**Kick-off: driverless pallet stacker**

The state health service is tendering a framework for its central stores. Night shifts there can't be staffed, and pallets wait at the docks until morning. We will bid with a driverless pallet stacker, and expect to build 300 a year.

**Work**
- Lift 1,400 kg, at a load centre of 500 mm, to 3,000 mm.
- Take pallets of 800 x 1,200 and 1,000 x 1,200 mm by their narrow end, from the floor and from racks. Many have bottom boards all round.
- Correct a pallet's place by 40 mm to either side with the truck standing. Tip the load back by 3° and dip it by 1.5°.
- Travel at 1.3 m/s and start fully laden on short ramps of 4 %. Full lift in 35 s.
- Racking floors fall by up to 2 %.
- Run seven hours on a charge, at 24 V.

**Room**
- At most 2,350 mm long with forks, 1,350 mm wide and 2,550 mm high with the load down.
- Turn within a radius of 1,650 mm.
- At most 2,400 kg without load, for the goods lifts.

**Must fit**
- Forks and attachments to ISO 2328 class 2, which the stores already own.
- The stores' charging docks: 150 A, reaching the truck's left side, looking towards the forks. Two power contacts lie 42 mm above and below a centre 513 mm over the floor, with two pilot contacts between them.

**Safety and service**
- ISO 3691-4; people walk in the same aisles.
- A load can be brought down without power.
- The battery comes out without dismantling the lifting gear.
- Dry, heated buildings.

**Cost**
The tender is decided largely on price. Works cost must stay under €45,000.

We have a full truck works: machining, gear cutting, fabrication, heat treatment, coating, plastics and electronics assembly, with foundries, forges, moulders and printers on call.

## Design

**Where the load stands when the truck drives**

Many of the pallets have bottom boards all round, so no leg can go under them. Legs outside a 1,000 mm pallet, at 155 mm each with 60 mm of contact strip beyond, make the truck 1,430 mm wide: too wide. A mast fixed ahead of the legs makes it 2,845 mm long: too long.

So the mast reaches. It runs out 750 mm between two legs that stand 770 mm apart, which puts the fork face 20 mm beyond the legs' ends. It takes the pallet, lifts it over the 253 mm high wheel hoods and draws it home. The truck is then 2,095 mm long and 1,200 mm wide.

**Not tipping at full reach**

At full reach the load centre lies 662 mm beyond the load axle: 1,400 kg x 9.81 x 0.662 m = 9.1 kN m. I estimate the truck's own centre of mass at 637 mm inside the axle, so 2,100 kg holds with 13.1 kN m, 1.44 times as much. An evenly loaded 1,200 mm pallet has its centre at 600 mm, though, where 1,400 kg pull with 10.5 kN m and leave only 1.25. The controller, which weighs each load by the lift pressure, therefore refuses any over 1,200 kg (9.0 kN m) whose centre isn't known to lie within 500 mm.

Some 440 kg of the truck is ballast over the drive wheel, worth 5.0 kN m; without it the truck tips. A cast block would need a pattern. Eight flame-cut plates of about 55 kg, clamped by studs, need none and should be cheaper at this volume.

The price is a light steered end. With the load out and up, about 200 kg stays on the drive wheel, too little to brake by. The load wheels therefore have spring brakes: 60 N m on a 115 mm radius, twice, gives 1.0 kN. A 2 % floor pulls with 0.7 kN. With the mast out or up the truck only creeps, at 0.15 m/s.

**Legs that don't twist**

Each leg is a rolled channel, 156 mm high, in which the mast's rollers run. At full reach a load wheel carries 15.5 kN, 86 mm to the side of the rollers. That is 1.3 kN m of torsion, under which the open channel alone would twist by about 3.5° over 1.1 m. An 80 x 120 x 12.5 tube welded beside it brings this to about 0.1°.

The rear leg rollers press with 20 kN each: 680 MPa on the flange. That exceeds first yield in S355, though not the 800 MPa it should bear lastingly. The mast's rollers press with 690, and side-shifted in a jolt of 1.25 with 780, which leaves under 3 %. Rolled mast section in a harder steel would be safer. I keep S355 for cost, and the tracks must be proved by an endurance test with such jolts; if they fail, the harder section must go in.

**Pushing the mast out**

A single cylinder of 750 mm stroke doesn't fit in the 701 mm between skirt and fork frame. A hardened rack on the right leg and a pinion on an oil motor do. The pinion's 36 mm radius turns 216 N m into 6 kN. The leg rollers carry 60 kN together; even 5 % drag is 3 kN. A spring brake on the motor holds the mast.

**Three metres from a low mast**

One rail would stand over 3 m high all day. Two nested pairs of channels close to 2,105 mm. Two 40 mm plungers raise the inner pair by 1,480 mm, and two chains double that, so the forks rise from 45 to 3,005 mm.

The plungers must lift twice the load and carriage, plus the inner mast: about 35 kN. At 160 bar they give 40 kN. Each has 1,525 mm exposed at full lift and would buckle at 110 kN, against 20. A single central cylinder would block the window that the hoses and cables need. Each chain carries 8.3 kN and breaks at 49.

The pump's 8 L/min gives 100 mm/s at the forks.

**Tilting without rocking the mast**

The mast's head stands 22 mm from the sensor tower. Leaning the whole mast back by 4° would move its top by about 145 mm, so the forks tilt on their carriage instead. A cradle swings on an upper shaft, and a 60 mm cylinder pushes its lower shaft, 349 mm below. Load and forks need 27 kN there; 160 bar gives 45.

The fork frame slides on the same two shafts for side shift. Fully shifted, it passes the legs with 5 mm to spare. The forks, 120 x 40 mm in 42CrMo4, see 107 MPa at the heel: 6.9 kN x 500 mm on each.

**Driving and steering at one wheel**

One 250 mm wheel drives and steers through ±90°, so the truck turns about its load axle. The bumper is an arc struck from that axle, which keeps the turning radius at 1.48 m.

The 2 kW motor through 21:1 gives 425 N m at its peak, 3.4 kN at the tread. Keeping 3,500 kg moving up 4 % with 2 % rolling drag takes 2.1 kN, which leaves 1.3 to start it. Rated pull is 1.3 kN, so ramps must stay short.

Turning the wheel on the spot, with 16 kN on an 80 mm tread at a friction of 0.6, takes about 190 N m. The servo gives 205 rated and 500 peak through 192:1. A crossed roller bearing carries the unit under a 50 mm deck.

**Lines across a moving gap**

Three hoses and three cables cross the reach in an energy chain of 100 mm radius, standing as an arch inside the left wall. On the mast the lines to the forks lie in open notches under clamps, so finished hoses and plugged cables can be laid in.

**Making 300 a year**

The frame is laser and flame-cut plate, sawn channel and tube, welded and powder coated. Machining is kept mostly to seats: the deck's bearing register, shaft bores and roller holes. Pins, gears and sheaves are C45, hardened where they run.

Injection moulds for the big covers would not pay. The front shell is ABS sheet cut flat and draped hot; fascia, console and charger box are vacuum formed. Only the small screen housings are moulded, for their bosses and fine corners. Motors, gearbox, cylinders, rollers, battery and sensors are bought.

**Assembly and service**

The outer mast rolls into the legs from their open ends, and screwed stops then close the channels. The inner mast, with fork carriage, comes in from above.

With the mast out, battery and power pack slide from their bays into the gap it leaves. A hand valve behind a hatch lowers the load. Eight screws free the shell and console and lay the controllers open.

With the mast home, two open sleeves of folded 6 mm plate must first go round the raised plungers, from behind. They are 235 mm long where the closed mast leaves 45, so the plungers stop at 190 mm and the forks 380 mm up, with their tops at 425. I allow 125 mm from there to a pallet's underside, which then hangs at 300 mm, 47 over the wheel hoods; forks dipped by 2° take 30 of these. Each sleeve carries 17.5 kN and presses on the cylinder's end with 84 MPa at most. The sleeves ride on the body's top plate, under screws that take the hatch's key, and a printed plate on the hatch calls for them. The cylinders end 2.04 m up, so it takes a step to fit them. Once loaded they are clamped until the pump lifts the mast again, so where there is room the mast is drawn out first and they stay off. At 5 % roller drag that takes 3 kN, too much by hand: it needs a winch, which isn't in the model yet. To leave room for them, the controller draws loads home and carries them with the forks 400 to 480 mm up.

**Check against the brief**

- 1,400 kg to 3,000 mm: height met unladen, 3,005 mm. Laden, I estimate that mast bending alone takes about 10 mm at the load centre, with only 5 to spare, so the lift needs more stroke; chain stretch and fork sag must be added. Evenly loaded 1,200 mm pallets are held to 1,200 kg; whether that serves the stores is a question to the buyer. Lift force suffices by calculation; laden height, stability and roller tracks to be tested.
- Pallets: met with the forks latched at 530 mm over the outside. At their widest, 650 mm, they would hit the outer blocks of an 800 mm pallet.
- Side correction: met, ±50 mm. Tilt: met, 4° back and 2° down, but the forks are first raised to 100 mm, so that the tips clear the floor.
- Speed: met, 1.5 m/s. Ramp start: met by calculation, at peak torque. Full lift: 30 s by calculation.
- 2 % floor: estimated to stand on 4.8 % with the mast's bending counted; to be tested.
- Seven hours: 9.6 kWh allows a mean of 1.37 kW; the truck's mean draw is to be worked out, and to be tested.
- Size: met, 2,095 x 1,200 x 2,300 mm. Turning radius: met, 1.48 m. Mass: met, 2,100 kg. Dry, heated buildings: met, since powder coat and blackened steel suffice there.
- ISO 2328 class 2: met for forks, 407 mm over the lips; attachments to be tested. The stores' own forks lack the tip sensors and contacts that the truck reads; ask the buyer whether they may be converted. The pallet camera stands 30 mm proud of the frame and must come off for attachments that bear on its middle. Docks: met, with contact strips at the given heights.
- ISO 3691-4: scanners, contact strips and two-channel stop circuit are in place; to be tested.
- Lowering without power: met with the mast out; with it home, only as far as the sleeves. Without them the load stops on the legs, where an 800 mm pallet bears on only 15 mm a side; shifted further, it slips between them and tips. A rack ahead may keep the mast from being drawn out, so the sleeves stop the load 47 mm above the hoods, still on the forks. It then clamps them, and even if the mast can come out later, it doesn't reach the floor until the pump has power to lift it off them. Only the plate on the hatch keeps anyone from leaving them off. This stays open: the valve needs a lock that opens only with the sleeves fitted or the mast fully out, the mast its winch, and the power pack a hand pump to free the sleeves. The buyer must say whether a load held at 300 mm counts as down. Battery removal: met.
- €45,000: not costed; parts and hours must be priced before we bid. S355 channel, plate ballast and sheet-formed covers serve it.

design.py (build123d, millimetres) builds the pieces and their assembly, and ends with product, the parts list, where each made piece names the folder of its shop programs. Its other words: bodies: what moves as one, the first standing still; joins: how the copies of a body hold; joints: a tree, each at 0 in the pose drawn; stops: copies that meet at the end of a range; loops: pins that close a linkage; couples: gears, screws, belts and cables; rolls: how it runs on the floor; springs: their two ends; cables: drawn only; order: each copy with the way it comes from, and how far; show: about six seconds of the product at work; along: threaded on before the wire is fixed; carries: the load of its use; yearly: how many are made in a year; spec: the ratings, loads, sizes and flows of such a product; drives: what moves each axis; tools: tool points with their payload. Part 1 of 7:

FILE: design.py
"""Driverless reach stacker, 1,400 kg to 3,000 mm. x runs across, y from the bumper to the fork tips; the origin lies under the steering axis."""
import math
from functools import cache

from build123d import *


SIDES = (-1, 1)  # copy 1 is on the charging plate's side, copy 2 on the hatch's
X, Y, Z = Vector(1, 0, 0), Vector(0, 1, 0), Vector(0, 0, 1)
CLEAR = {3: 3.4, 4: 4.5, 5: 5.5, 6: 6.6, 8: 9, 10: 11, 12: 13.5, 16: 17.5}  # clearance holes; a hole at a screw's own size is tapped
PITCH = {3: 0.5, 4: 0.7, 5: 0.8, 6: 1, 8: 1.25, 10: 1.5, 12: 1.75, 16: 2}
BUSH_FIT = 0.05  # a wrapped bush or a spring pin, once it is in, is this much over its bore
WELD_FIT, WELD_BEVEL = 0.1, 5  # a stub that is welded in is this much under its seat, and bevelled for the bead
SEAT_FIT = 0.03  # the seat of a bearing's turning outer ring is this much under it
PIN_FIT = 0.04  # a pin or shaft that slides in is this much under its bore
LEAD_IN = 1  # chamfer on shaft ends
EDGE_BREAK = 0.3  # chamfer on cut edges that a hand meets; on large torch-cut and folded pieces it is ground by hand, with the welds

# Travel
REACH, MAST_STROKE, SHIFT, STEER = 750, 1480, 50, 90
TILT_DOWN, TILT_UP = 2, 4  # the forks tilt on their carriage; the mast stands close behind the tower, and stays upright
PAYLOAD, LOAD_CENTRE = 1400, 500  # at every height, reach and tilt. Load chart: 1,200 kg at 600; the controller weighs each load by the lift pressure

# Legs and load wheels
WHEELBASE, TRACK = 1188, 971
WHEEL_R, WHEEL_W = 115, 80
LEG_IN, LEG_OUT, LEG_TOP, LEG_SHOULDER, LEG_FRONT, LEG_END = 385, 516, 244, 58, -90, 1060
RAIL_H, RAIL_WALL, LEG_WALL = 45, 18, 16
# At the rated load the rollers press on the flanges with 680 MPa in the legs and 690 in the mast, and with 780 side-shifted in a jolt of 1.25; S355 bears 800 for good, mast section 900
LEG_ROLLER_D, MAST_ROLLER_D, ROLLER_PLAY = 123, 78, 1  # the play takes up the 0.5 by which a rolled channel strays
LEG_RAIL_W, LEG_RAIL_END = LEG_ROLLER_D + ROLLER_PLAY + 2 * LEG_WALL, 1329
RAIL_BACK, RAIL_TOP = LEG_IN + RAIL_H, WHEEL_R + LEG_RAIL_W / 2
TUBE_W, TUBE_H, TUBE_WALL = 80, 120, 12.5  # inside the side guard
STIFFENER_T, GUARD_T, GUARD_R, GUARD_LOW = 12, 6, 8, 56
WHEEL_PLATE_T, HOOD_T, HOOD_OUT, HOOD_TOP, HOOD_REAR, HOOD_LOW = 12, 5, 540, 253, 1330, 83
HOOD_START, HOOD_FRONT_R, HOOD_REAR_R = (1078, 192), 70, 100
CAP_R, CAP_T, CAP_PITCH, CHEEK_HOLE_R, CHEEK_HOLE_ANGLES = 104, 6, 16, 130, (22, 58)
AXLE_SEAT, AXLE_D, AXLE_THREAD, AXLE_IN = 40, 40, 35, RAIL_BACK - LEG_WALL
WHEEL_BEARING_OD, WHEEL_BEARING_W, WHEEL_BEARING_X, LOCKNUT_H = 80, 18, (450, 496), 9  # 6208
# The load wheels have spring brakes, for they carry nine tenths of the truck when the load is reached out. Their 1.0 kN is as much as it bears then without lifting its drive end
BRAKE_BORE, BRAKE_OD, BRAKE_L, BRAKE_DISC_D, BRAKE_DISC, BRAKE_THREAD = 106, 172, 44, 148, (28, 35), 14  # the disc's slot is measured from the wheel plate
BRAKE_SCREWS, BRAKE_LEAD = (138, 76), (1140, 175)  # the screws' pitches along and up; where the lead leaves
LEDGE_Z, LEDGE_T, LEDGE_Y, STRIP_D, STRIP_X = 58, 5, (24, 1060), 28, 586
TUBE_PLUG_HEAD, STRIP_LEAD_Y = (30, 22), LEDGE_Y[0] - 5  # the strips' leads come down between the bumper's plug and the ledge

# Front of the chassis
V_ANGLE, NOSE_HALF, SKIRT_NOSE, SKIRT_HALF, SKIRT_LOW = 11, 41, -227, 365, 119
FLOOR_BEAM_Z, FLOOR_BEAM_T, END_PLATE_T, POST_T = 45, 35, 8, 20
FLOOR_BEAM_TOP, END_PLATE_X = FLOOR_BEAM_Z + FLOOR_BEAM_T, SKIRT_HALF + 1.6
SEAM_D, SEAM_DEPTH = 6, 1.5  # the seams beside the nose are flutes in the cut edge, as wide as the torch needs
BUMPER_R, BUMPER_X, BUMPER_CORNER, BUMPER_CLAMP, BUMPER_D, BUMPER_WALL, BUMPER_END = 1451, 578, 92, 45, 22, 2.5, -8  # the arc is struck from the load axle
EDGE_DEPTH, EDGE_WRAP, BACKING_T, BACKING_H = 30, 42, 4, 30  # the front strip goes so many degrees round the corners, on a flat bar under the tube
# The strip stands 21 before the tube and switches within 4. Of the 17 that are left, the laden truck needs 12 from its creep speed of 0.15 m/s, with 40 ms of reaction
SKIRT_REAR, STAY_T = -157, 12
BUMPER_Z, TAB_T, TAB_SCREWS = FLOOR_BEAM_TOP - BUMPER_D / 2, 5, ((540, -78), (540, -36))
POD_OUT, POD_TOP, POD_LOW, POD_Y, POD_T, POD_SCREWS = 586, 184, 118, (-119, -15), 3, ((0, 132), (0, 162))
SCANNER_AT, SCANNER_PITCH, SCANNER_LEAD, POD_WINDOWS = (551, -84), 40, (-104, 150), (-60, -82)
DECK_Z, DECK_T, DECK_REAR = 325, 50, 140
DECK_TOP, DECK_TOOLING = DECK_Z + DECK_T, ((200, 110), (230, -125))  # screws there hold it while the register is milled
BALLAST_T, BALLAST_BOLTS = 65, ((160, -110), (300, 80))
BALLAST_TAILS, BALLAST_STUD, BALLAST_STUD_END = (298, 352), 320, 20  # the studs are screwed into the topmost plates, and stand so far out under the deck
DECK_FRONT, CLAMP_PITCH, CLAMP_T, CLAMP_H, CLAMP_LEADS = -158, 110, 12, 12, ((-85, 4), (-76, 6), (-66, 5), (30, 6), (66, 5), (76, 6), (85, 4))  # the leads' x and size

# Drive, steering and casters
DRIVE_R, DRIVE_W, WHEEL_STUD_CIRCLE, DRIVE_FLANGE_T, DRIVE_SCREW_PITCH, DRIVE_NECK = 125, 80, 90, 10, 160, 152
SLEW_BORE, SLEW_OD, SLEW_H, SLEW_RACE, SLEW_INNER_CIRCLE, SLEW_OUTER_CIRCLE, SLEW_HOLES, SLEW_SINK = 160, 295, 35, 227.5, 184, 270, 12, 10.8
MODULE, BACKLASH, GEAR_TEETH, STEER_TEETH, REACH_TEETH = 3, 0.2, 96, 20, 24
GEAR_W, GEAR_HUB_D, GEAR_HUB_H, GEAR_PILOT_H = 24, 205, 2, 5
SLEW_SEAT, SLEW_SEAT_DEPTH, SLEW_RELIEF, SLEW_RELIEF_DEPTH = SLEW_OD + 0.1, 3, 234, 5  # the register in the deck centres the ring, and the relief frees its turning half
SLEW_TOP = DECK_Z + SLEW_SEAT_DEPTH
GEAR_Z = SLEW_TOP - SLEW_H - GEAR_HUB_H - GEAR_W
STEER_Y, STEER_SEAT, STEER_SCREW_PITCH = MODULE * (GEAR_TEETH + STEER_TEETH) / 2, 40, 70
STEER_NOSE, DECK_TAIL = STEER_SEAT - PIN_FIT, 58  # the deck ends so far behind the steering motor
TAIL_Y, SLOT_PLUG_T, SLOT_PLUG_HEAD, SLOT_PLUG_PITCH = STEER_Y + DECK_TAIL, 12, 10, 64
PINION_W, PINION_BORE, KEY_W, KEY_OUT = 26, 25, 8, 3.3  # DIN 6885 key 8 x 7
GUARD_FRONT, GUARD_APEX, GUARD_ANGLE, GUARD_SHEET, GUARD_Z, GUARD_TAB_X, DRIVE_FLANGE = -154, 244, 40, 2, 250, 172, 270  # the gears' guard
CASTER_X, CASTER_Y, CASTER_R, CASTER_TRAIL, CASTER_PITCH, CASTER_PLATE_T = 260, -20, 50, 35, (124, 90), 12
# Each caster rises against a soft spring and takes 31 to 39 kg; with the rated load reached out and up, and the mast bent by it, the drive wheel keeps about 200 kg
CASTER_TRAVEL, CASTER_NECK, CASTER_SPRING_Z = 10, (166, 190), (220, 303)

# Body frame
WALL_IN, WALL_T, BODY_REAR, BODY_TOP, REAR_WALL_T, TOP_FRONT = 406, 6, 245, 1405, 12, 78
WALL_OUT = WALL_IN + WALL_T
WALL_FOOT = ((440, LEG_TOP), (440, 338, 6), (300, 338, 12))
VENT_Y, VENT_Z, VENT_W = 220, (858, 1222), 9
SHELF_T, SHELF_FRONT, PUMP_SHELF_Z, BATTERY_SHELF_Z = 20, 5, 645, 865
# Power pack and battery slide out of their bays toward the mast, once it is reached out
PACK_X, PACK_BAY, BATTERY_X, BATTERY_BAY, BAY_TOP = 42, 680, 26, 648, 1378  # each bay's middle and width
BAY_COVER_T, BAY_LAP, BAY_SCREW_OUT, PACK_COVER_SCREWS, BATTERY_COVER_SCREWS = 8, 22, 12, (690, 840), (915, 1130, 1345)
REAR_WALL_Y = BODY_REAR - BAY_COVER_T
SHELF_REAR, PUMP_FLOOR, BATTERY_FLOOR = REAR_WALL_Y - REAR_WALL_T, PUMP_SHELF_Z + SHELF_T, BATTERY_SHELF_Z + SHELF_T
POCKET_X, POCKET_TOP, POCKET_FRONTS = -322, 1300, (120, 21)  # the energy chain stands between here and the left wall; pump and battery shelf reach that wall before it
COVER_T, COVER_TOP, COVER_SCREWS = 3, 615, ((30, 272), (230, 272), (20, 578), (210, 578))
SIDE_STOP, SIDE_LAMP, BUTTON_HOLE = (126, 1295), (208, 1350), 22.3  # 22 mm panel fittings
HATCH_AT, HATCH_SIZE, HATCH_T, HATCH_PITCH = (146, 1130), (112, 114), 2, 94
VALVE_PLATE = (90, 60, 1)  # on the hatch
WALL_FRONT = (-72, -52)

# Covers
LEAN, SHELL_NOSE, SHELL_FOOT, SHELL_HALF, SHELL_CORNER, SHELL_DRAFT = 2, -220, 275, 416.5, 60, 3
SHELL_T, FASCIA_T, CONSOLE_T, FASCIA_LAP, WHITE_STRIP = 4, 3, 3.2, 18, 14  # fascia and console thin to this from 4 mm sheet
SHELL_EDGE = ((-54, 260), (-33, 1338))  # the shell's rear edge on the side wall
NOTCH = ((330, SHELL_FOOT - 20), (240, 320, 12))
FASCIA_HALF = ((122, 546, 18), (144, 1110, 60), (379, 1299), (378, 1303), (245, 1289, 20))
FACET_Z, FACET_ANGLE, POCKET_Y, POCKET_DRAFT = 1164, 18, -173, 15
POCKET_HALF = ((20, 1195, 14), (108, 1252, 6))
FRONT_STOP_Z, LAMP_Z, LAMP_SIZE, BAR_Z, BAR_SIZE = 1224, 1042, (48, 34), 759, (396, 24)
PINHOLE, FASCIA_PINHOLE, CONSOLE_PINHOLE = 3.5, (-23, 997), (217, 7)
CONSOLE_AT, CONSOLE_SLOPE, CONSOLE_RIM, CONSOLE_RECESS, CONSOLE_BORDER = (0, -145, 1303), 29, 12, 6, 24
CONSOLE_HALF = ((245, -10, 200), (418, 29, 62), (423, 285, 45))
KEY_SWITCH_AT, CONSOLE_BUTTONS = (150, 100), ((218, 100), (286, 100), (218, 162), (286, 162))
CONSOLE_SCREWS = ((362, 134), (362, 205))
BRACKET_T, BRACKET_H, BRACKET_Z, BRACKET_HOLE = 5, 50, (700, 1230), -25  # the shell comes off by four screws from outside
APRON_T, APRON_TOP, APRON_INSET, APRON_NOSE = 3, 324, 7, -209
APRON_POCKET = ((15, 16, 3), (68, 22, 12), (68, 56, 12), (15, 62, 3))  # on each side of the lidar's window, from the crease
LOW_LIDAR_Y, LOW_LIDAR_PITCH = -180, 124
CHARGER_AT, CHARGER_FLANGE, CHARGER_BASE, CHARGER_H, CHARGER_DRAFT, CHARGER_T = (98, 513), (288, 202), (250, 166), 78, 12, 3.2
CHARGER_PITCH, INSULATOR, LONG_STRIP, SHORT_STRIP, STRIP_T, STRIP_ROW = (272, 186), (210, 130, 12), (182, 28), (58, 24), 5, 42
STRIP_STUDS, STRIP_ENDS, PILOT_X, LUG_T = ((0, -42), (0, 42), (-42, 0), (42, 0)), 78, 60, 2
CONTACT_POST_D, CONTACT_POST_L = 20, 20  # copper from strip to lug: it carries the 150 A of a charge, and the stud only clamps

# Tower and screen
TOWER_HALF, TOWER_Y, TOWER_T, TOWER_FOOT_T, TOWER_TOP = 65, (72, 172), 4, 8, 2068
TOWER_BOLTS = ((86, 135), (86, 215))
TOWER_BACK_Z, TOWER_BACK_Y, TOWER_PORTS = (1640, 1780, 2020), 159, (1480, 1512, 1544, 1576)
SADDLES, SADDLE_H = ((124, 1735), (124, 1792)), 12  # the harness is tied to these, inside the column
HEAD_HALF, HEAD_Y, HEAD_T, HEAD_R, HEAD_TOP, HEAD_LID_T = 95, (46, 255), 3, 20, 2172, 8
DOME_AT, DOME_D = (190, 2125), 76
LIDAR_Y, LIDAR_D, LIDAR_PLATE, LIDAR_PLATE_T, LIDAR_PLATE_PITCH, LIDAR_PITCH, HEIGHT = 122, 102, 148, 8, 124, 64, 2300
SPEAKER_Z, CAMERA_Z, SENSOR_Z, SENSOR_TILT = 1907, 1680, (1765, 2020), (-8, 18)
YOKE_HALF, YOKE_H, YOKE_T, YOKE_OUT, YOKE_PITCH = 38, 76, 3, 38, 52
SCREEN_AT, SCREEN_TILT, SCREEN_CASE, SCREEN_GLASS, SCREEN_UNIT = (0, 7, 1521), 17, (222, 174, 38), (152, 92), (190, 128)
SCREEN_WALL, SCREEN_DRAFT, BEZEL_T, BEZEL_PITCH, VESA, SCREEN_SCREWS = 3, 2, 6, (198, 150), 75, ((92, 1460), (92, 1530))  # the panel has a VESA 75 back
FOOT_LEVEL, FOOT_FILLET = 1414, SCREEN_WALL / 2  # in the foot's inside corners; its outside ones have a wall more

# Reach carriage
STACK, LEG_STACK, ROLLER_BORE, STUB_SEAT, STUB_COLLAR, ROLLER_W, SIDE_PLAY = 30, 32, 35, 40, 3, 19, 0.3  # a stack reaches from a roller's plate to its rail's web
SHIM_T = 1  # a pack of shims on each side of a roller; moving them over sets its side play
CORE_AT, STUB_GRIP = STUB_COLLAR + SHIM_T, STUB_COLLAR + ROLLER_W + 2 * SHIM_T
PLATE_T = 20
REACH_OUT = AXLE_IN - LEG_STACK
REACH_IN = REACH_OUT - PLATE_T
REACH_Y, REACH_ROLLERS, REACH_FLOOR_Z, REACH_FLOOR_T, REACH_TOP = (10, 520), (45, 485), 35, 30, 342
REACH_FLOOR = REACH_FLOOR_Z + REACH_FLOOR_T
STOP_L, STOP_W, STOP_H, STOP_PITCH, BUFFER_T, BUFFER_W, REACH_SENSOR_AT, REACH_WIRE_Z = 22, 80, 26, 44, 10, 20, (-372, 75), 286
POST_REAR = REACH_Y[0] - BUFFER_T  # the deck posts stop the carriage at home
STOP_Y = REACH_ROLLERS[1] + LEG_ROLLER_D / 2 + REACH + BUFFER_T + STOP_L / 2  # the outer stops lie within the channels, clear of the shifted forks, and meet the rollers
LANE_SCANNER_Y = 255  # looks out between the legs, under forks that are at travelling height
RACK_SIZE, RACK_PITCH_X, RACK_Y, RACK_SCREW_X, RACK_SCREWS, KEY_HOLE = 30, 390, (155, 1000), 400, (280, 440, 600, 760, 920), 12
RACK_PIN, RACK_PINS, RACK_PLAY = 8, ((405, 520), (405, 840)), 0.5  # the pins take the thrust; the pinion stands off by more than the carriage's side play
PINION_X, PINION_Y, PINION_Z = RACK_PITCH_X - RACK_PLAY - MODULE * REACH_TEETH / 2, 200, RAIL_TOP + 3
MOTOR_PLATE_Z, MOTOR_PLATE_T, MOTOR_PLATE_HALF, MOTOR_SPIGOT, MOTOR_PITCH, MOTOR_FOOT_T = 250, 12, 75, 82.55, 106.4, 13  # SAE A flange

# Mast
MAST_Y, MAST_W, MAST_OUT, MAST_FOOT, OUTER_TOP, MAST_TOP = 372, MAST_ROLLER_D + ROLLER_PLAY + 2 * RAIL_WALL, REACH_IN, REACH_FLOOR, 2080, 2105
MAST_FRONT, MAST_REAR = MAST_Y - MAST_W / 2, MAST_Y + MAST_W / 2
INNER_OUT = MAST_OUT - RAIL_WALL - STACK
INNER_TOP, INNER_ROLLERS = MAST_TOP - PLATE_T, (110, 560)
TIE_FRONT, TIE_REAR, TIE_H, TIE_Z, TIE_LEG = 262, 296, 90, (405, 1806), 318
BAND_HALF, BAND_FRONT, BAND_H, BAND_Z, BAND_R = 440, 274, 100, 1300, 45
CROWN_FRONT, CROWN_LOW, CROWN_T, CROWN_ARCH = 280, 2010, 12, ((340, 2010), (298, 2046, 20))
INNER_TIE_T, INNER_TIE_H, CROWN_REAR = 15, 120, MAST_REAR + 8
RAM_X, RAM_Y, RAM_D, PLUNGER_D, RAM_FOOT, RAM_TOP = 394, 355, 56, 40, REACH_TOP + PLATE_T, 2040
# Before a load is let down by hand with the mast in, two sleeves go round the raised plungers. They stop the mast at this lift, with the load clear of the wheel hoods, and ride on the body's top plate
SLEEVE_LIFT, PLUNGER_SLEEVE_T, PLUNGER_SLEEVE_DEPTH, PLUNGER_SLEEVE_AT, PLUNGER_SLEEVE_PITCH = 190, 6, 44, (265, 180), 160
PLUNGER_SLEEVE_L = INNER_TOP - RAM_TOP + SLEEVE_LIFT
STRAP_Z, STRAP_H, STRAP_T, STRAP_SCREW_X, STRAP_PITCH = (865, 1570), 70, 4, 335, 40
STRAP_OUT, STRAP_REAR, STRAP_PAD_H, STRAP_PAD_Y = RAM_X + RAM_D / 2 + STRAP_T + 0.5, RAM_Y + 57, 25, RAM_Y + 33  # a pad is screwed into each strap's corner, behind the cylinder
CHAIN_X, SHEAVE_AT, CHAIN_R = 195, (340, 1975), 60
HOSE_X, HOSE_PITCH, HOSE_R, LINE_D = 100, 16, 55, 10  # two hoses and two cables run side by side over the pulley
CHAIN_FRONT, CHAIN_REAR = SHEAVE_AT[0] - CHAIN_R, SHEAVE_AT[0] + CHAIN_R
SHEAVE_D, SHEAVE_TREAD, SHEAVE_W, SHEAVE_RIM, SHEAVE_BORE, SHEAVE_BEARING_W, SHEAVE_PIN = 132, 104, 32, 4, 62, 23.8, 30  # 3206 bearing
HANGER_T, HANGER_GAP, HANGER_BORE, HOSE_GAP, SHEAVE_SPACER = 12, 36, SHEAVE_PIN + 0.3, 70, 5.7  # the hangers are welded on a mandrel, and the pins have room for what is left
MAST_BOX_X, MAST_BOX_Z, MAST_BOX_PITCH, PAD_AT = 337, 1130, 100, (290, 1570)
MAST_SWITCH_Z, MAST_SWITCH_W, SWITCH_GAP = 990, 26, 5
LOW_VANE_X, LOW_VANE_W, LOW_VANE_L, LOW_LIFT = 308, 10, 270, 250  # each mast switch sees its vane until the mast has risen so far, and the forks are 0.5 m up
MAST_SWITCH_X = LOW_VANE_X + LOW_VANE_W / 2 + SWITCH_GAP + MAST_SWITCH_W / 2
WIRE_AT, WIRE_HOLE = (339, 286), 18  # an M12 plug passes
TOP_SWITCH_X, SWITCH_PITCH, SWITCH_SIZE = -270, 50, (28, 34, 66)
# Each upper chain anchor stands on a spring. The empty carriage's 1.4 kN a chain holds it up; a slack or broken chain lets it drop, and its switch loses the head
SLACK, SLACK_GAP, SLACK_NOSE, ANCHOR_HEAD = 12, 2, 12, (32, 20, 24)  # the head is much wider than the chain, so the switch doesn't take the chain for it
SLACK_CASE, SLACK_GLAND, SLACK_SCREWS = (20, 36), (46, 36), (56, 76)  # along the tie from the chain; the gland's end and height
SLEEVE_D, SLEEVE_H, SLEEVE_FLOOR, SPRING_D, SPRING_WIRE, SPRING_FREE = 34, 36, 8, 26, 3.2, 50  # 400 N under load, 180 N dropped
TIE_HALF, TOP_BOX_Y, TOP_BOX_PITCH = MAST_OUT + 6, 298, 70  # the box on the upper tie's end joins the three switches

# Lines to the mast
PORT_PITCH, HOSE_END = 32, 45  # G 1/4 hose ends: room for a spanner between them, and their rigid length
MAST_LINES = [(k * HOSE_PITCH, LINE_D) for k in (-1.5, -0.5, 0.5, 1.5)]  # place in the row, and size
LINE_FRONT = SHEAVE_AT[0] - HOSE_R
NOTCH_FLOOR, NOTCH_HALF = LINE_FRONT - LINE_D / 2, 56  # the ties are notched from behind, so that finished hoses and plugged cables are laid in
MAST_CLAMP_PITCH, MAST_CLAMP_T, LOOP_CLAMP_PITCH, LOOP_CLAMP_T = 80, 14, 112, 15.5
LOOP_LINES = [(-40, 12), (-23, 12), (-6, 12), (10, 10), (25, 8), (39, 10)]  # pressure, return and lift hose, camera lead, safety lead, valve harness
LOOP_AT, HOSE_BEND = (-5, 800), 80  # their clamp on the mast's shield. These hoses are EN 857 DN6, for R75; all thinner ones are thermoplastic mast hose SAE 100R18, for R30
# They cross the reach in an energy chain that stands as an arch inside the left wall, hoses inside and leads outside. As the mast goes out the arch widens and sinks in its own plane
CARRIER_AT, CARRIER_R, CARRIER_Z, CARRIER_L = (-368, 146), 100, (830, 698), 22 * 50  # its ends on the body and on the mast; full reach takes 1,076 of its length
CARRIER_OUTSIDE, CARRIER_INSIDE, CARRIER_PITCH, CARRIER_END_H, CARRIER_EAR_T = (66, 40), (50, 31), 15, 16, 4
CARRIER_TOP = (sum(CARRIER_Z) + CARRIER_L - math.pi * CARRIER_R) / 2  # the middle of its bend, with the mast in
TONGUE_T, TONGUE_X, TONGUE_LOW, TONGUE_PITCH, TONGUE_ROWS, TONGUE_CLAMP_T, ARM_T = 6, (-38, 34), 72, 53, (26, 42, 62), 18, 5  # rows of screws under each end: the chain's, the hoses' and the leads'
SHIELD_X, SHIELD_T = (-205, 275), 5
SHIELD_FRONT = TIE_REAR - SHIELD_T
VALVE_X, VALVE_Z, VALVE_T, VALVE_SCREWS = (-198, 108), (1110, 1200), 38, ((-165, 1175), (30, 1175))
SUPPLY_PORT_X, LOWER_PORT_X, UPPER_PORT_X = -48, -180, 56  # the first port of each row

# Fork carriage, tilt, side shift and forks
CARRIAGE_OUT = INNER_OUT - RAIL_WALL - STACK
CARRIAGE_IN = CARRIAGE_OUT - PLATE_T
CARRIAGE_ROLLERS, CARRIAGE_Y, CARRIAGE_LOW, CARRIAGE_WEB_Y, CARRIAGE_WEB_Z, ANCHOR_Z = (110, 555), (322, 425), 50, 345, (170, 410), 305
WEB_REAR = CARRIAGE_WEB_Y + PLATE_T
TOOLING_HOLES = ((395, 220), (395, 480), (470, 390))  # hold the carriage's sides down for boring
CARRIAGE_BOX_AT, CARRIAGE_CLAMP_Z = (124, 260), 395
FORK_VALVE_X, FORK_VALVE_Z, FORK_VALVE_T, FORK_VALVE_SCREWS = (-130, 100), (180, 270), 60, ((-60, 200), (70, 200))
ANCHOR_RISE, ANCHOR_LENGTHS = 68, (165, 110)  # the carriage's anchors even the chains and take up 60, a wear of 3.3 %
SHAFT_Y, SHAFT_Z, SHAFT_D, SHAFT_BUSH, BLOCK_W, EYE_R = 482, (110, 459), 50, 55, 40, 38  # the cradle swings on the upper shaft and carries the lower
SHAFT_SEAT = SHAFT_D + 0.3  # the seats are welded on a mandrel; the play lets both shafts find the bushes of the fork frame
CRADLE_SHIM, CRADLE_WEB_T, CRADLE_WEB_Z = 2, 10, (200, 370)  # the shims take up what the two weldments stray
CRADLE_OUT = CARRIAGE_IN - CRADLE_SHIM
CRADLE_IN = CRADLE_OUT - PLATE_T
BLOCK_OUT = CRADLE_IN - SHIFT
TILT_Y, TILT_BORE, TILT_ROD, TILT_HALF, TILT_PISTON, TILT_BODY = 368, 60, 30, 55, (-32, -10), (-46, 60)  # piston and body from the trunnions
TILT_IN, TILT_OUT = 12.5, 24.5  # stroke on each side of level forks: its ends are the tilt's stops
TILT_EYE_D = 75  # a plain eye with a bush like the shift blocks'; the pivot lugs are welded on a mandrel, parallel to the shafts
PIVOT_D, PIVOT_GRIP, PIVOT_FLANGE, PIVOT_FLANGE_T, PIVOT_PITCH, PIVOT_LUG_X = 30, 17, 66, 12, 48, TILT_HALF + 1.5
SHIFT_Z, SHIFT_X, SHIFT_PIN, SHIFT_LUG_T, SHIFT_BORE, SHIFT_ROD, SHIFT_SPARE = 295, (-188, 115), 16, 15, 40, 20, 3
FORK_FACE, FORK_L, FORK_W, FORK_T, FORK_X, FORK_LOW, FORK_HEEL, TIP_L, TIP_PITCH = 600, 1200, 120, 40, 265, 5, 25, 42, 80
FRAME_Y = FORK_FACE - FORK_T
FRAME_HALF, FRAME_TOP, LIP_T, LIP_H, LIP_LOW, LIP_TOP = 330, 642, 16, 13, 81, 488  # ISO 2328 class 2A: 407 high, 16 lip; fully shifted, it still passes between the legs
BAR_Y = FRAME_Y - LIP_T - PLATE_T
HOOK_W, HOOK_T, HOOK_D, HOOK_PLAY, LATCH_Y, LATCH_PIN, LATCH_NOTCHES = 60, 22, 40, 0.5, 550, 8, (145, 205, FORK_X)
PALLET_CAMERA_Z, PALLET_CAMERA_PITCH = 300, 130
GROOVE_W, GROOVE_DEPTH, GROOVE_START, GROOVE_CUTTER = 6, 5, FORK_FACE + 90, 20  # the tip sensor's lead is bedded here, out of the pallet's way

# Supply and controls
TRAY_T, TRAY_L, TRAY_Y, TRAY_SCREWS, MOUNT_H, MOUNT_STUD = 8, 670, (15, 223), ((-275, 211), (330, 211)), 20, 18
PACK_MOUNTS, PACK_FOOT = ((-200, 35), (-200, 115), (352, 35), (352, 181)), PUMP_FLOOR + TRAY_T + MOUNT_H
PACK_ENDS, PACK_LOW, PUMP_AT, PUMP_D = (-288, -68, 2, 372), PACK_FOOT - 10, (83, 778), 136  # along x lie motor, valves and tank
TANK_Y, TANK_TOP, FILLER_AT = (15, 201), 825, (300, 172)  # it holds 9.2 L: 8 L of oil stand 120 deep, and 64 at full lift
PACK_PORT_Y, PACK_PORT_Z, BYPASS_PORT_Y, BYPASS_PORT_Z = 148, 697, 103, 835  # the first port of each row
BYPASS_AT, BYPASS_SIZE, BYPASS_PITCH = (378, HATCH_AT[1]), (44, 60, 30), 44  # the valve that lets a load down by hand lies behind the hatch
BATTERY_SIZE, BATTERY_Y, BATTERY_PITCH, ISOLATOR_Y = (640, 220, 440), 122, (560, 320), 125
BATTERY_PLUG_AT, BATTERY_PLUG = (-110, 60), (70, 80, 32)
SLIDE_T, SLIDE_W, SLIDE_X, SLIDE_SCREWS = 5, 40, 260, (40, 190)
BATTERY_Z = BATTERY_FLOOR + SLIDE_T
PANEL_T, PANEL_HALF, PANEL_TOP, PANEL_SCREW_X, PANEL_ARCH, PANEL_NOTCH = 6, 392, 1200, (-300, -110, 110, 300), (70, 680), (-335, 703)
UNITS = {  # x, z, width, height, depth
    "Traction controller": (-275, 785, 180, 130, 70), "Steering driver": (-85, 765, 110, 130, 50), "Main contactor": (45, 765, 70, 100, 70),
    "Safety contactor": (130, 785, 70, 100, 70), "Pump controller": (275, 765, 180, 130, 70), "Charge contactor": (-320, 965, 70, 100, 70),
    "Converter": (-180, 965, 130, 100, 40), "Safety controller": (-10, 965, 110, 100, 80), "Branch fuses": (100, 965, 60, 100, 40), "Safety relay": (352, 965, 46, 100, 70),
    "Computer": (-230, 1120, 220, 110, 55), "Charge fuse": (-75, 1120, 40, 110, 40), "Network switch": (40, 1120, 140, 90, 40), "Main fuse": (165, 1120, 40, 110, 40),
    "Output module": (280, 1120, 130, 90, 40)}
UNIT_EAR, UNIT_BASE_T = 14, 4
LEAD_HOLE, WAY_HOLE, POST_WAY, CHARGER_WAY, CHARGER_HOLE = 14, 38, (-90, 212), (172, 500), 60
PANEL_WAY, SHELF_WAY_X = (-162, 690), 378
BOARD_PLUGS, BOARD_PLUG_ROW = {"supply": -66, "relay": -52, "CAN": -36, "power pack": -18, "reach sensor": 2, "mast": 38}, -36
BOARD_AT, BOARD_SIZE, BOARD_PITCH, BOARD_T, STANDOFF_H = (235, 985), (160, 100), (150, 90), 1.6, 10


def sin(degrees):
    return math.sin(math.radians(degrees))


def cos(degrees):
    return math.cos(math.radians(degrees))


def tan(degrees):
    return math.tan(math.radians(degrees))


def at(origin, z_dir, x_dir=None):
    """A place whose z axis points along z_dir."""
    z_dir = Vector(z_dir).normalized()
    return Plane(origin, x_dir or (Y if abs(z_dir.X) > 0.5 else X), z_dir).location


def lengthwise(x):
    """The place of a plate that is sketched in y and z, from x on."""
    return Plane.YZ.offset(x).location


def either_side(x, thickness):
    return [lengthwise(-x - thickness), lengthwise(x)]


def crosswise(y):
    """The place of a plate that is sketched in x and z, with its rear face at y."""
    return Plane.XZ.offset(-y).location


def mirrored(half):
    """The whole outline of which half lies at positive x."""
    return [*half, *((-p[0], *p[1:]) for p in reversed(half))]


def corners(pitch_x, pitch_y, centre=(0, 0)):
    return [(centre[0] + i * pitch_x / 2, centre[1] + j * pitch_y / 2) for i in SIDES for j in SIDES]


def ends(pitch, centre=(0, 0)):
    return [(centre[0] + s * pitch / 2, centre[1]) for s in SIDES]


def circle_of(diameter, count, start=0):
    return [(diameter / 2 * cos(start + 360 * k / count), diameter / 2 * sin(start + 360 * k / count)) for k in range(count)]


def outline(points):
    """A flat face through corners (x, y), or (x, y, radius) where they are rounded."""
    spots, rounds = [Vector(p[:2]) for p in points], []
    for k, (point, spot) in enumerate(zip(points, spots)):
        back, on = (spots[k - 1] - spot).normalized(), (spots[(k + 1) % len(spots)] - spot).normalized()
        radius, half = point[2] if len(point) > 2 else 0, math.acos(max(-1, min(1, back.dot(on)))) / 2
        reach = radius / math.tan(half)
        rounds.append([spot + back * reach, spot + (back + on).normalized() * (radius / math.sin(half) - radius), spot + on * reach] if radius else [spot])
    edges = []
    for here, after in zip(rounds, rounds[1:] + rounds[:1]):
        edges += [Edge.make_three_point_arc(*here)] if len(here) == 3 else []
        edges += [Edge.make_line(here[-1], after[0])] if (here[-1] - after[0]).length > 1e-6 else []
    face = Face(Wire(edges))
    return face if face.normal_at().Z > 0 else -face


def strip(points, thickness):
    """The section of a folded sheet: points run along its outer face and turn left, with the outer radius of each bend."""
    spots = [Vector(p[:2]) for p in points]
    lefts = [Z.cross((b - a).normalized()) for a, b in zip(spots, spots[1:])]
    inner = []
    for point, spot, a, b in zip(points, spots, lefts[:1] + lefts, lefts + lefts[-1:]):
        moved = spot + (a + b) * (thickness / (1 + a.dot(b)))
        inner.append((moved.X, moved.Y, *(radius - thickness for radius in point[2:])))
    return outline([*points, *reversed(inner)])


def channel(half, front, rear, thickness, radius):
    """The section of a sheet that is folded to a U, open toward +y."""
    return strip([(-half, rear), (-half, front, radius), (half, front, radius), (half, rear)], thickness)


def holes(diameter, spots, depth=None, on=Plane.XY):
    """Holes at spots of a plane: right through, or so deep under it."""
    with Locations(*(on * Pos(*spot) for spot in spots)):
        Cylinder(diameter / 2, depth or 5000, align=(Align.CENTER, Align.CENTER, Align.MAX if depth else Align.CENTER), mode=Mode.SUBTRACT)


def sunk_holes(size, spots, on, depth=None):
    """Holes for ISO 10642 countersunk screws, in the face that lies on the plane."""
    holes(CLEAR[size], spots, depth, on)
    with Locations(*(on * Pos(*spot) for spot in spots)):
        Cone(0, 1.12 * size + 0.1, 1.12 * size + 0.1, align=(Align.CENTER, Align.CENTER, Align.MAX), mode=Mode.SUBTRACT)


def turned(points):
    """Revolves a half section (radius, z) about z."""
    revolve(Plane.XZ * outline(points), Axis.Z)


def block(x, y, z, radius=0, along=Axis.Z, mode=Mode.ADD):
    """A block between two values of each coordinate, its edges along one axis rounded."""
    solid = Solid.make_box(*(abs(b - a) for a, b in (x, y, z)), Plane((min(x), min(y), min(z))))
    add(solid.fillet(radius, solid.edges().filter_by(along)) if radius else solid, mode=mode)


def rod(diameter, start, end, mode=Mode.ADD):
    way = Vector(end) - Vector(start)
    add(Solid.make_cylinder(diameter / 2, way.length, Plane(start, z_dir=way)), mode=mode)


def both_ways(half):
    return (-half, half)


def front_y(x, nose):
    """Where the V of the truck's front lies at x."""
    return nose + max(abs(x) - NOSE_HALF, 0) * tan(V_ANGLE)


LEANING = Pos(0, SHELL_NOSE, SHELL_FOOT) * Rot(-LEAN, 0, 0) * Pos(0, -SHELL_NOSE, -SHELL_FOOT)
CONSOLE = Pos(CONSOLE_AT) * Rot(CONSOLE_SLOPE, 0, 0)
SCREEN = Pos(SCREEN_AT) * Rot(90 - SCREEN_TILT, 0, 0)
CHARGER = at((-WALL_OUT - COVER_T, *CHARGER_AT), -X)


def leaned(y, z):
    """A point of the side view, as the leaning shell sees it."""
    point = (LEANING.inverse() * Pos(0, y, z)).position
    return (point.Y, point.Z)


def under_console(y, depth):
    """The point of the side view that lies so deep under the console's face."""
    return (y, CONSOLE_AT[2] + (y - CONSOLE_AT[1]) * tan(CONSOLE_SLOPE) - depth / cos(CONSOLE_SLOPE))


# ---------------------------------------------------------------- Chassis: one weldment of legs, beams, deck and body frame

def rail(width, wall, length):
    """A rolled channel along z, its back on the xz plane."""
    with BuildSketch() as section:
        Rectangle(width, RAIL_H, align=(Align.CENTER, Align.MIN))
        with Locations((0, wall)):
            Rectangle(width - 2 * wall, RAIL_H, align=(Align.CENTER, Align.MIN), mode=Mode.SUBTRACT)
    extrude(section.sketch, amount=length)


def make_left_leg_rail():
    with BuildPart() as leg:
        rail(LEG_RAIL_W, LEG_WALL, LEG_RAIL_END - LEG_FRONT)
        sunk_holes(6, corners(*BRAKE_SCREWS[::-1], (0, LEG_FRONT - WHEELBASE)), Plane((0, LEG_WALL, 0), X, Y))
        holes(AXLE_SEAT, [(0, WHEELBASE - LEG_FRONT)], on=Plane.XZ)
        holes(8, [(s * STOP_PITCH / 2, STOP_Y - LEG_FRONT) for s in SIDES], on=Plane.XZ)
    return leg.part


def make_right_leg_rail():
    flange = Plane((-LEG_RAIL_W / 2, 0, 0), Z, -X)
    with BuildPart() as leg:
        add(make_left_leg_rail())
        holes(6, [(y - LEG_FRONT, RAIL_BACK - RACK_SCREW_X) for y in RACK_SCREWS], 13, flange)  # for the rack
        holes(RACK_PIN, [(y - LEG_FRONT, RAIL_BACK - x) for x, y in RACK_PINS], 12, flange)
    return leg.part


def make_leg_tube():
    with BuildPart() as tube:
        with BuildSketch():
            RectangleRounded(TUBE_W, TUBE_H, 2 * TUBE_WALL)
            RectangleRounded(TUBE_W - 2 * TUBE_WALL, TUBE_H - 2 * TUBE_WALL, TUBE_WALL, mode=Mode.SUBTRACT)
        extrude(amount=LEG_END - LEG_FRONT)
    return tube.part


def make_leg_stiffener():
    with BuildPart() as web:  # stands on the rail's top flange and carries the side guard
        block((LEG_FRONT, LEG_END + 90), (RAIL_TOP, LEG_TOP - GUARD_T), (0, STIFFENER_T))
    return web.part


def leg_nose(x):
    """The back of the plate that closes a leg's front."""
    return front_y(x, SKIRT_NOSE) + END_PLATE_T / cos(V_ANGLE)


def side_guard(side):
    """The leg's folded skin: top, shoulder and side, each sketched on its outer face, with the two bends between them."""
    back, knee = (GUARD_R + GUARD_T) * tan(22.5), LEG_OUT - LEG_SHOULDER
    top, slope, low = knee - LEG_IN - back, LEG_SHOULDER / cos(45) - 2 * back, LEG_TOP - LEG_SHOULDER - back
    inner, outer, hood, wheel = leg_nose(knee + back), leg_nose(LEG_OUT), LEG_END + 48, LEG_END + 4
    flanges = (
        ([(leg_nose(LEG_IN), 0), (inner, top), (hood, top), (hood, RAIL_H - 1), (WHEELBASE - 28, RAIL_H - 1), (WHEELBASE - 28, 0, 8)], top, (inner, hood)),
        ([(inner, 0), (outer, slope), (wheel, slope), (hood, 0)], slope, (outer, wheel)),
        ([(outer, 0), (outer, low - SKIRT_LOW), (LEG_FRONT, low - SKIRT_LOW, 6), (LEG_FRONT, low - GUARD_LOW), (wheel, low - GUARD_LOW), (wheel, 0)], 0, None))
    face = Plane((side * LEG_IN, 0, LEG_TOP), -side * Y, Z)
    with BuildPart() as guard:
        for points, width, bend in flanges:
            extrude(face * outline([(-side * y, *rest) for y, *rest in points]), amount=-GUARD_T)
            if bend:
                edge = Plane(face.from_local_coords((0, width, 0)), face.x_dir, -face.y_dir)
                hinge = Axis(face.from_local_coords((0, width, -GUARD_R - GUARD_T)), -face.x_dir)
                revolve(edge * outline([(-side * y, z) for y, z in ((bend[0], 0), (bend[1], 0), (bend[1], -GUARD_T), (bend[0], -GUARD_T))]), hinge, 45)
                face = Plane(Vector(edge.origin - hinge.position).rotate(Axis((0, 0, 0), hinge.direction), 45) + hinge.position, face.x_dir, face.z_dir.rotate(Axis((0, 0, 0), hinge.direction), 45))
        holes(5, POD_SCREWS, on=Plane.YZ)
        holes(LEAD_HOLE, [SCANNER_LEAD], on=Plane.YZ)
        if side > 0:
            holes(KEY_HOLE, [*((RACK_SCREW_X, y) for y in RACK_SCREWS), *RACK_PINS])  # key and drift reach the rack's screws and pins
    return guard.part


def make_left_guard():
    return side_guard(-1)


def make_right_guard():
    return side_guard(1)


def make_leg_end_plate():
    width, shoulder = (LEG_OUT - END_PLATE_X) / cos(V_ANGLE), LEG_SHOULDER / cos(V_ANGLE)
    with BuildPart() as plate:
        extrude(outline([(0, SKIRT_LOW), (width, SKIRT_LOW), (width, LEG_TOP - LEG_SHOULDER, 14), (width - shoulder, LEG_TOP, 14), (0, LEG_TOP)]), amount=END_PLATE_T)
    return plate.part


def hood_line(inside):
    """The wheel hood's side view from its tail to its nose, so far inside its outer face."""
    start = (HOOD_START[0] + inside * sin(45), HOOD_START[1] - inside * cos(45))
    top = HOOD_TOP - inside
    return [(HOOD_REAR - inside, HOOD_LOW), (HOOD_REAR - inside, top, HOOD_REAR_R - inside), (start[0] + top - start[1], top, HOOD_FRONT_R - inside), start]


def make_wheel_hood():
    with BuildPart() as hood:
        extrude(strip(hood_line(0), HOOD_T), amount=HOOD_OUT - RAIL_BACK)
    return hood.part


def make_wheel_plate():
    line = hood_line(HOOD_T)
    with BuildPart() as plate:
        extrude(outline([(line[0][0], GUARD_LOW + 4, 6), *line[1:], (line[-1][0], GUARD_LOW + 4, 6)]), amount=WHEEL_PLATE_T)
        holes(AXLE_SEAT, [(WHEELBASE, WHEEL_R)])
        holes(CLEAR[6], corners(*BRAKE_SCREWS, (WHEELBASE, WHEEL_R)))
        with BuildSketch():  # the brake's lead lies in this slot
            SlotCenterPoint((LEG_END, BRAKE_LEAD[1]), BRAKE_LEAD, WHEEL_PLATE_T)
        extrude(amount=WHEEL_PLATE_T, mode=Mode.SUBTRACT)
    return plate.part


def make_hood_cheek():
    line = hood_line(HOOD_T)
    with BuildPart() as cheek:
        extrude(outline([*line[:3], (line[2][0] - 32, line[2][1] - 32), (WHEELBASE, WHEEL_R), (WHEELBASE, HOOD_LOW)]), amount=CAP_T)
        holes(2 * WHEEL_R + 6, [(WHEELBASE, WHEEL_R)])
        holes(CLEAR[6], [(WHEELBASE + CHEEK_HOLE_R * cos(a), WHEEL_R + CHEEK_HOLE_R * sin(a)) for a in CHEEK_HOLE_ANGLES])
    return cheek.part


def make_side_ledge():
    with BuildPart() as ledge:
        with BuildSketch():
            Rectangle(STRIP_X - LEG_OUT, LEDGE_Y[1] - LEDGE_Y[0])
        extrude(amount=LEDGE_T)
    return ledge.part


def nose_seams():
    holes(SEAM_D, mirrored([(NOSE_HALF, SKIRT_NOSE + SEAM_DEPTH - SEAM_D / 2)]))


def make_floor_beam():
    lobe, rear = STRIP_X - 26, TAB_SCREWS[1][1] + 16
    half = [(NOSE_HALF, SKIRT_NOSE), (lobe, front_y(lobe, SKIRT_NOSE), 25), (lobe, rear, 8), (LEG_OUT + 2, rear), (LEG_OUT + 2, LEG_FRONT), (375, LEG_FRONT), (300, -125, 80), (180, SKIRT_REAR, 80)]
    with BuildPart() as beam:
        extrude(outline(mirrored(half)), amount=FLOOR_BEAM_T)
        nose_seams()
        holes(6, mirrored(TAB_SCREWS), 16, Plane.XY.offset(FLOOR_BEAM_T))
    return beam.part


def make_skirt_beam():
    half = [(NOSE_HALF, SKIRT_NOSE), (SKIRT_HALF, front_y(SKIRT_HALF, SKIRT_NOSE)), (SKIRT_HALF, -105), (200, SKIRT_REAR, 100)]
    with BuildPart() as beam:
        extrude(outline(mirrored(half)), amount=LEG_TOP - SKIRT_LOW)
        nose_seams()
        holes(5, mirrored([(LOW_LIDAR_PITCH / 2, LOW_LIDAR_Y)]), 13, Plane.XY.offset(LEG_TOP - SKIRT_LOW))
    return beam.part


def make_deck_post():
    front, rear = leg_nose(LEG_IN), POST_REAR
    with BuildPart() as post:
        extrude(outline([(LEG_FRONT - 25, FLOOR_BEAM_TOP), (rear, FLOOR_BEAM_TOP), (rear, DECK_Z), (LEG_FRONT - 25, DECK_Z), (LEG_FRONT - 25, LEG_TOP, 10),
                         (front, LEG_TOP), (front, SKIRT_LOW), (LEG_FRONT - 25, SKIRT_LOW, 10)]), amount=POST_T)
        holes(BUTTON_HOLE, [POST_WAY])
    return post.part


def steering_slot(width):
    """The way in which the steering motor slides out of the deck's tail; the round end centres its nose."""
    with BuildSketch() as slot:
        with Locations((0, TAIL_Y)):
            SlotCenterToCenter(2 * DECK_TAIL, width, rotation=90)
    return slot.sketch

def deck_plan():
    return outline(mirrored([(300, DECK_FRONT, 60), (362, -140, 40), (400, -100, 40), (WALL_IN, WALL_FRONT[0]), (WALL_IN, DECK_REAR), (110, DECK_REAR, 25), (70, TAIL_Y, 20)]))


def make_deck():
    top, under = Plane.XY.offset(DECK_T), Plane((0, 0, 0), -X, -Z)
    with BuildPart() as deck:
        extrude(deck_plan(), amount=DECK_T)
        holes(DRIVE_NECK + 8, [(0, 0)])
        holes(SLEW_SEAT, [(0, 0)], SLEW_SEAT_DEPTH, under)
        holes(SLEW_RELIEF, [(0, 0)], SLEW_RELIEF_DEPTH, under)
        extrude(steering_slot(STEER_SEAT), amount=DECK_T, mode=Mode.SUBTRACT)
        holes(CLEAR[16], mirrored(BALLAST_BOLTS))
        holes(CLEAR[6], mirrored(DECK_TOOLING))
        holes(8, corners(STEER_SCREW_PITCH, STEER_SCREW_PITCH, (0, STEER_Y)), 20, top)
        holes(10, circle_of(SLEW_OUTER_CIRCLE, SLEW_HOLES), SLEW_SEAT_DEPTH + 27, under)
        holes(12, mirrored(corners(*CASTER_PITCH, (CASTER_X, CASTER_Y))), 25, under)
        holes(5, [(-REACH_SENSOR_AT[0], REACH_SENSOR_AT[1] + s * MAST_BOX_PITCH / 2) for s in SIDES], 13, under)
        holes(6, mirrored([(GUARD_TAB_X, 0)]), 15, under)
        holes(5, mirrored([(CLAMP_PITCH / 2, DECK_T / 2)]), 13, Plane.XZ.offset(-DECK_FRONT))
        holes(5, ends(SLOT_PLUG_PITCH, (0, SLOT_PLUG_T / 2)), 13, Plane((0, TAIL_Y, 0), -X, Y))
    return deck.part


def make_slot_plug():
    tongue, head = STEER_SEAT / 2 - 0.5, SLOT_PLUG_PITCH / 2 + 10
    with BuildPart() as plug:  # shuts the slot behind the steering motor, and so keeps fingers out of the gears' guard
        extrude(outline(mirrored([(tongue, STEER_Y + STEER_SEAT / 2 + 1, 2), (tongue, TAIL_Y), (head, TAIL_Y), (head, TAIL_Y + SLOT_PLUG_HEAD, 3)])), amount=SLOT_PLUG_T)
        holes(CLEAR[5], ends(SLOT_PLUG_PITCH, (0, SLOT_PLUG_T / 2)), on=Plane.XZ)
    return plug.part


def ballast_plate(tail_x, hole=CLEAR[16]):
    """Holds the truck down at full reach; its tail is as wide as the reach motor and the cable ways let it."""
    rear, tail_y = DECK_REAR - 4, 228
    with BuildPart() as plate:
        extrude(outline([(92, -182, 10), (300, -146, 40), (375, -118, 40), (398, -70, 40), (398, rear, 10), (tail_x, rear, 10), (tail_x, tail_y, 10), (92, tail_y, 10)]), amount=BALLAST_T)
        holes(hole, BALLAST_BOLTS)
    return plate.part


def make_ballast_plate():
    return ballast_plate(BALLAST_TAILS[0])


def make_upper_ballast_plate():
    return ballast_plate(BALLAST_TAILS[1])


def make_top_ballast_plate():
    return ballast_plate(BALLAST_TAILS[1], 16)


def line_clamp(lines, thickness, pitch, sunk=False, edge=10, hole=CLEAR[5]):
    """A bar that presses a row of lines, each (x, size), against a steel face at y = 0."""
    half = max(lines[-1][0] + 12, pitch / 2 + edge)
    with BuildPart() as clamp:
        with BuildSketch():
            add(outline(mirrored([(half, -thickness, 3), (half, 0)])))
            for x, d in lines:
                with Locations((x, 0)):
                    RectangleRounded(d, 2 * d - 1, 1.5, mode=Mode.SUBTRACT)
        extrude(amount=CLAMP_H / 2, both=True)
        if sunk:
            sunk_holes(4, ends(pitch), Plane.XZ.offset(thickness))
        else:
            holes(hole, ends(pitch), on=Plane.XZ)
    return clamp.part


def make_cable_clamp():
    return line_clamp(CLAMP_LEADS, CLAMP_T, CLAMP_PITCH)


def make_loop_clamp():
    return line_clamp(LOOP_LINES, LOOP_CLAMP_T, LOOP_CLAMP_PITCH, sunk=True)


def make_mast_clamp():
    return line_clamp(MAST_LINES, MAST_CLAMP_T, MAST_CLAMP_PITCH, sunk=True)


def tongue_clamp(lines, hole):
    return line_clamp([(k * CARRIER_PITCH, d) for k, (_, d) in enumerate(lines, -1)], TONGUE_CLAMP_T, TONGUE_PITCH, edge=5.5, hole=hole)


def make_hose_clamp():
    return tongue_clamp(LOOP_LINES[:3], CLEAR[5])


def make_lead_clamp():
    return tongue_clamp(LOOP_LINES[3:], 5)


def make_carrier_tongue():
    with BuildPart() as tongue:  # carries an end of the energy chain; the hoses are clamped on one face and the leads on the other, all by screws from inside the arch
        block(TONGUE_X, (-TONGUE_LOW, -CARRIER_END_H), both_ways(TONGUE_T / 2))
        for row, hole in zip(TONGUE_ROWS, (5, 5, CLEAR[5])):
            holes(hole, ends(TONGUE_PITCH, (0, -row)))
    return tongue.part


def make_carrier_arm():
    with BuildPart() as arm:  # holds the mast's tongue before the left outer rail
        block((CARRIER_AT[1] + CARRIER_R + TONGUE_T / 2, MAST_FRONT), (CARRIER_Z[1] - TONGUE_LOW, CARRIER_Z[1] - CARRIER_END_H), (0, ARM_T))
    return arm.part


def make_apron():
    nose, side = SHELL_NOSE + APRON_INSET, WALL_OUT - 2
    crease = NOSE_HALF + (APRON_NOSE - nose) / tan(V_ANGLE)
    half = [(crease, APRON_NOSE, 2 * APRON_T), (side, front_y(side, nose), SHELL_CORNER - APRON_INSET), (side, WALL_FRONT[0])]
    with BuildPart() as apron:
        extrude(strip([(-x, *rest) for x, *rest in reversed(half)] + half, APRON_T), amount=APRON_TOP - LEG_TOP)
        extrude(Plane.XZ * outline(mirrored([(32, 14, 4), (46, 62, 4)])), amount=300, mode=Mode.SUBTRACT)  # the low lidar looks through
        for s in SIDES:
            flank = Plane((s * crease, APRON_NOSE, 0), (cos(V_ANGLE), s * sin(V_ANGLE), 0), (s * sin(V_ANGLE), -cos(V_ANGLE), 0))
            extrude(flank * outline([(s * x, *rest) for x, *rest in APRON_POCKET]), amount=2 * APRON_T, both=True, mode=Mode.SUBTRACT)
    return apron.part


def bracket_hole(z):
    """Where the hole of the shell bracket at z meets the side wall."""
    point = (LEANING * Pos(0, BRACKET_HOLE, z)).position
    return (point.Y, point.Z)


def side_wall():
    """What both side walls have."""
    ridge = CONSOLE_AT[1] + (BODY_TOP - under_console(CONSOLE_AT[1], CONSOLE_RIM - 1)[1]) / tan(CONSOLE_SLOPE)
    with BuildPart() as wall:
        extrude(outline([(WALL_FRONT[0], LEG_TOP), *WALL_FOOT, (BODY_REAR, COVER_TOP, 20), (BODY_REAR, BODY_TOP, 4), (ridge, BODY_TOP), under_console(WALL_FRONT[1], CONSOLE_RIM - 1)]), amount=WALL_T)
        with BuildSketch():
            with Locations((VENT_Y, sum(VENT_Z) / 2)):
                SlotOverall(VENT_Z[1] - VENT_Z[0], VENT_W, rotation=90)
            with Locations((125, 475)):
                RectangleRounded(170, 160, 15)  # service opening under the lower cover
        extrude(amount=WALL_T, mode=Mode.SUBTRACT)
        holes(BUTTON_HOLE, [SIDE_STOP])
        holes(6, COVER_SCREWS)
    return wall.part


def make_left_wall():
    with BuildPart() as wall:
        add(side_wall())
        holes(BUTTON_HOLE, [SIDE_LAMP])
        holes(4, corners(*CHARGER_PITCH, CHARGER_AT))
        sunk_holes(5, [(-y, z) for y, z in map(bracket_hole, BRACKET_Z)], Plane((0, 0, 0), -X, -Z))
    return wall.part


def make_right_wall():
    with BuildPart() as wall:
        add(side_wall())
        with BuildSketch():
            with Locations(HATCH_AT):
                RectangleRounded(HATCH_SIZE[0] - 20, HATCH_PITCH - 20, 8)
        extrude(amount=WALL_T, mode=Mode.SUBTRACT)
        holes(4, [(HATCH_AT[0], HATCH_AT[1] + s * HATCH_PITCH / 2) for s in SIDES])
        sunk_holes(5, [bracket_hole(z) for z in BRACKET_Z], Plane.XY.offset(WALL_T))
    return wall.part


def bay_screws(middle, width, heights):
    return [spot for z in heights for spot in ends(width + 2 * BAY_SCREW_OUT, (middle, z))]


PACK_BAY_SCREWS, BATTERY_BAY_SCREWS = bay_screws(PACK_X, PACK_BAY, PACK_COVER_SCREWS), bay_screws(BATTERY_X, BATTERY_BAY, BATTERY_COVER_SCREWS)
BATTERY_SCREWS = corners(*BATTERY_PITCH, (BATTERY_X, BATTERY_Z + BATTERY_SIZE[2] / 2))
BYPASS_SCREWS = [(BYPASS_AT[0], BYPASS_AT[1] + s * BYPASS_PITCH / 2) for s in SIDES]
SLIDE_SPOTS = [(BATTERY_X + s * SLIDE_X, y) for s in SIDES for y in SLIDE_SCREWS]


def make_rear_wall():
    low, top = PUMP_SHELF_Z - 5, BODY_TOP - REAR_WALL_T
    with BuildPart() as wall:  # a frame round the two bays, open beside them for the energy chain
        extrude(outline([(POCKET_X, low, 5), (WALL_IN, low), (WALL_IN, top), (-WALL_IN, top), (-WALL_IN, POCKET_TOP), (POCKET_X, POCKET_TOP, 8)]), amount=REAR_WALL_T)
        for middle, width, heights in ((PACK_X, PACK_BAY, (PUMP_FLOOR, BATTERY_SHELF_Z)), (BATTERY_X, BATTERY_BAY, (BATTERY_FLOOR, BAY_TOP))):
            block((middle - width / 2, middle + width / 2), heights, (0, REAR_WALL_T), 4, mode=Mode.SUBTRACT)
        holes(6, PACK_BAY_SCREWS + BATTERY_BAY_SCREWS)
        holes(5, BYPASS_SCREWS)
    return wall.part


def bay_cover(middle, width, heights, screws):
    """Closes a bay; screwed on, it braces the rear wall's frame."""
    with BuildPart() as cover:
        block((middle - width / 2 - BAY_LAP, middle + width / 2 + BAY_LAP), heights, (0, BAY_COVER_T), 6)
        sunk_holes(6, [(-x, z) for x, z in screws], Plane((0, 0, 0), -X, -Z))
    return cover.part


def make_pack_cover():
    with BuildPart() as cover:
        add(bay_cover(PACK_X, PACK_BAY, (PUMP_SHELF_Z, BATTERY_SHELF_Z + SHELF_T / 2 - 1), PACK_BAY_SCREWS))
        with BuildSketch():
            with Locations((sum(PACK_ENDS[:2]) / 2, PUMP_AT[1])), GridLocations(22, 0, 9, 1):
                SlotOverall(110, 9, rotation=90)  # vents behind the pump motor
        extrude(amount=BAY_COVER_T, mode=Mode.SUBTRACT)
    return cover.part


def make_battery_cover():
    with BuildPart() as cover:  # screwed to the battery, it is the front of a drawer
        add(bay_cover(BATTERY_X, BATTERY_BAY, (BATTERY_SHELF_Z + SHELF_T / 2 + 1, BODY_TOP - REAR_WALL_T - 2), BATTERY_BAY_SCREWS))
        holes(CLEAR[8], BATTERY_SCREWS)
    return cover.part


def shelf(pocket):
    """What both shelves have: threads for the electrical panel."""
    with BuildPart() as plate:
        extrude(outline([(WALL_IN, SHELF_FRONT), (WALL_IN, SHELF_REAR), (POCKET_X, SHELF_REAR), (POCKET_X, pocket, 5), (-WALL_IN, pocket), (-WALL_IN, SHELF_FRONT)]), amount=SHELF_T)
        holes(6, [(x, SHELF_T / 2) for x in PANEL_SCREW_X], 15, Plane.XZ.offset(-SHELF_FRONT))
    return plate.part


def make_pump_shelf():
    with BuildPart() as plate:
        add(shelf(POCKET_FRONTS[0]))
        block(both_ways(75), (-40, 60), (0, SHELF_T), 20, mode=Mode.SUBTRACT)  # the traction motor's leads swing in this bay
        holes(8, TRAY_SCREWS)
    return plate.part


def make_battery_shelf():
    with BuildPart() as plate:
        add(shelf(POCKET_FRONTS[1]))
        with BuildSketch():
            with Locations((SHELF_WAY_X, 140)):
                SlotOverall(130, 26, rotation=90)  # for the hoses of the lowering valve
        extrude(amount=SHELF_T, mode=Mode.SUBTRACT)
        holes(5, SLIDE_SPOTS, 13, Plane.XY.offset(SHELF_T))
    return plate.part


def make_battery_slide():
    with BuildPart() as slide_strip:
        block(both_ways(SLIDE_W / 2), (SHELF_FRONT + 5, SHELF_REAR), (0, SLIDE_T), 4)
        sunk_holes(5, [(0, y) for y in SLIDE_SCREWS], Plane.XY.offset(SLIDE_T))
    return slide_strip.part
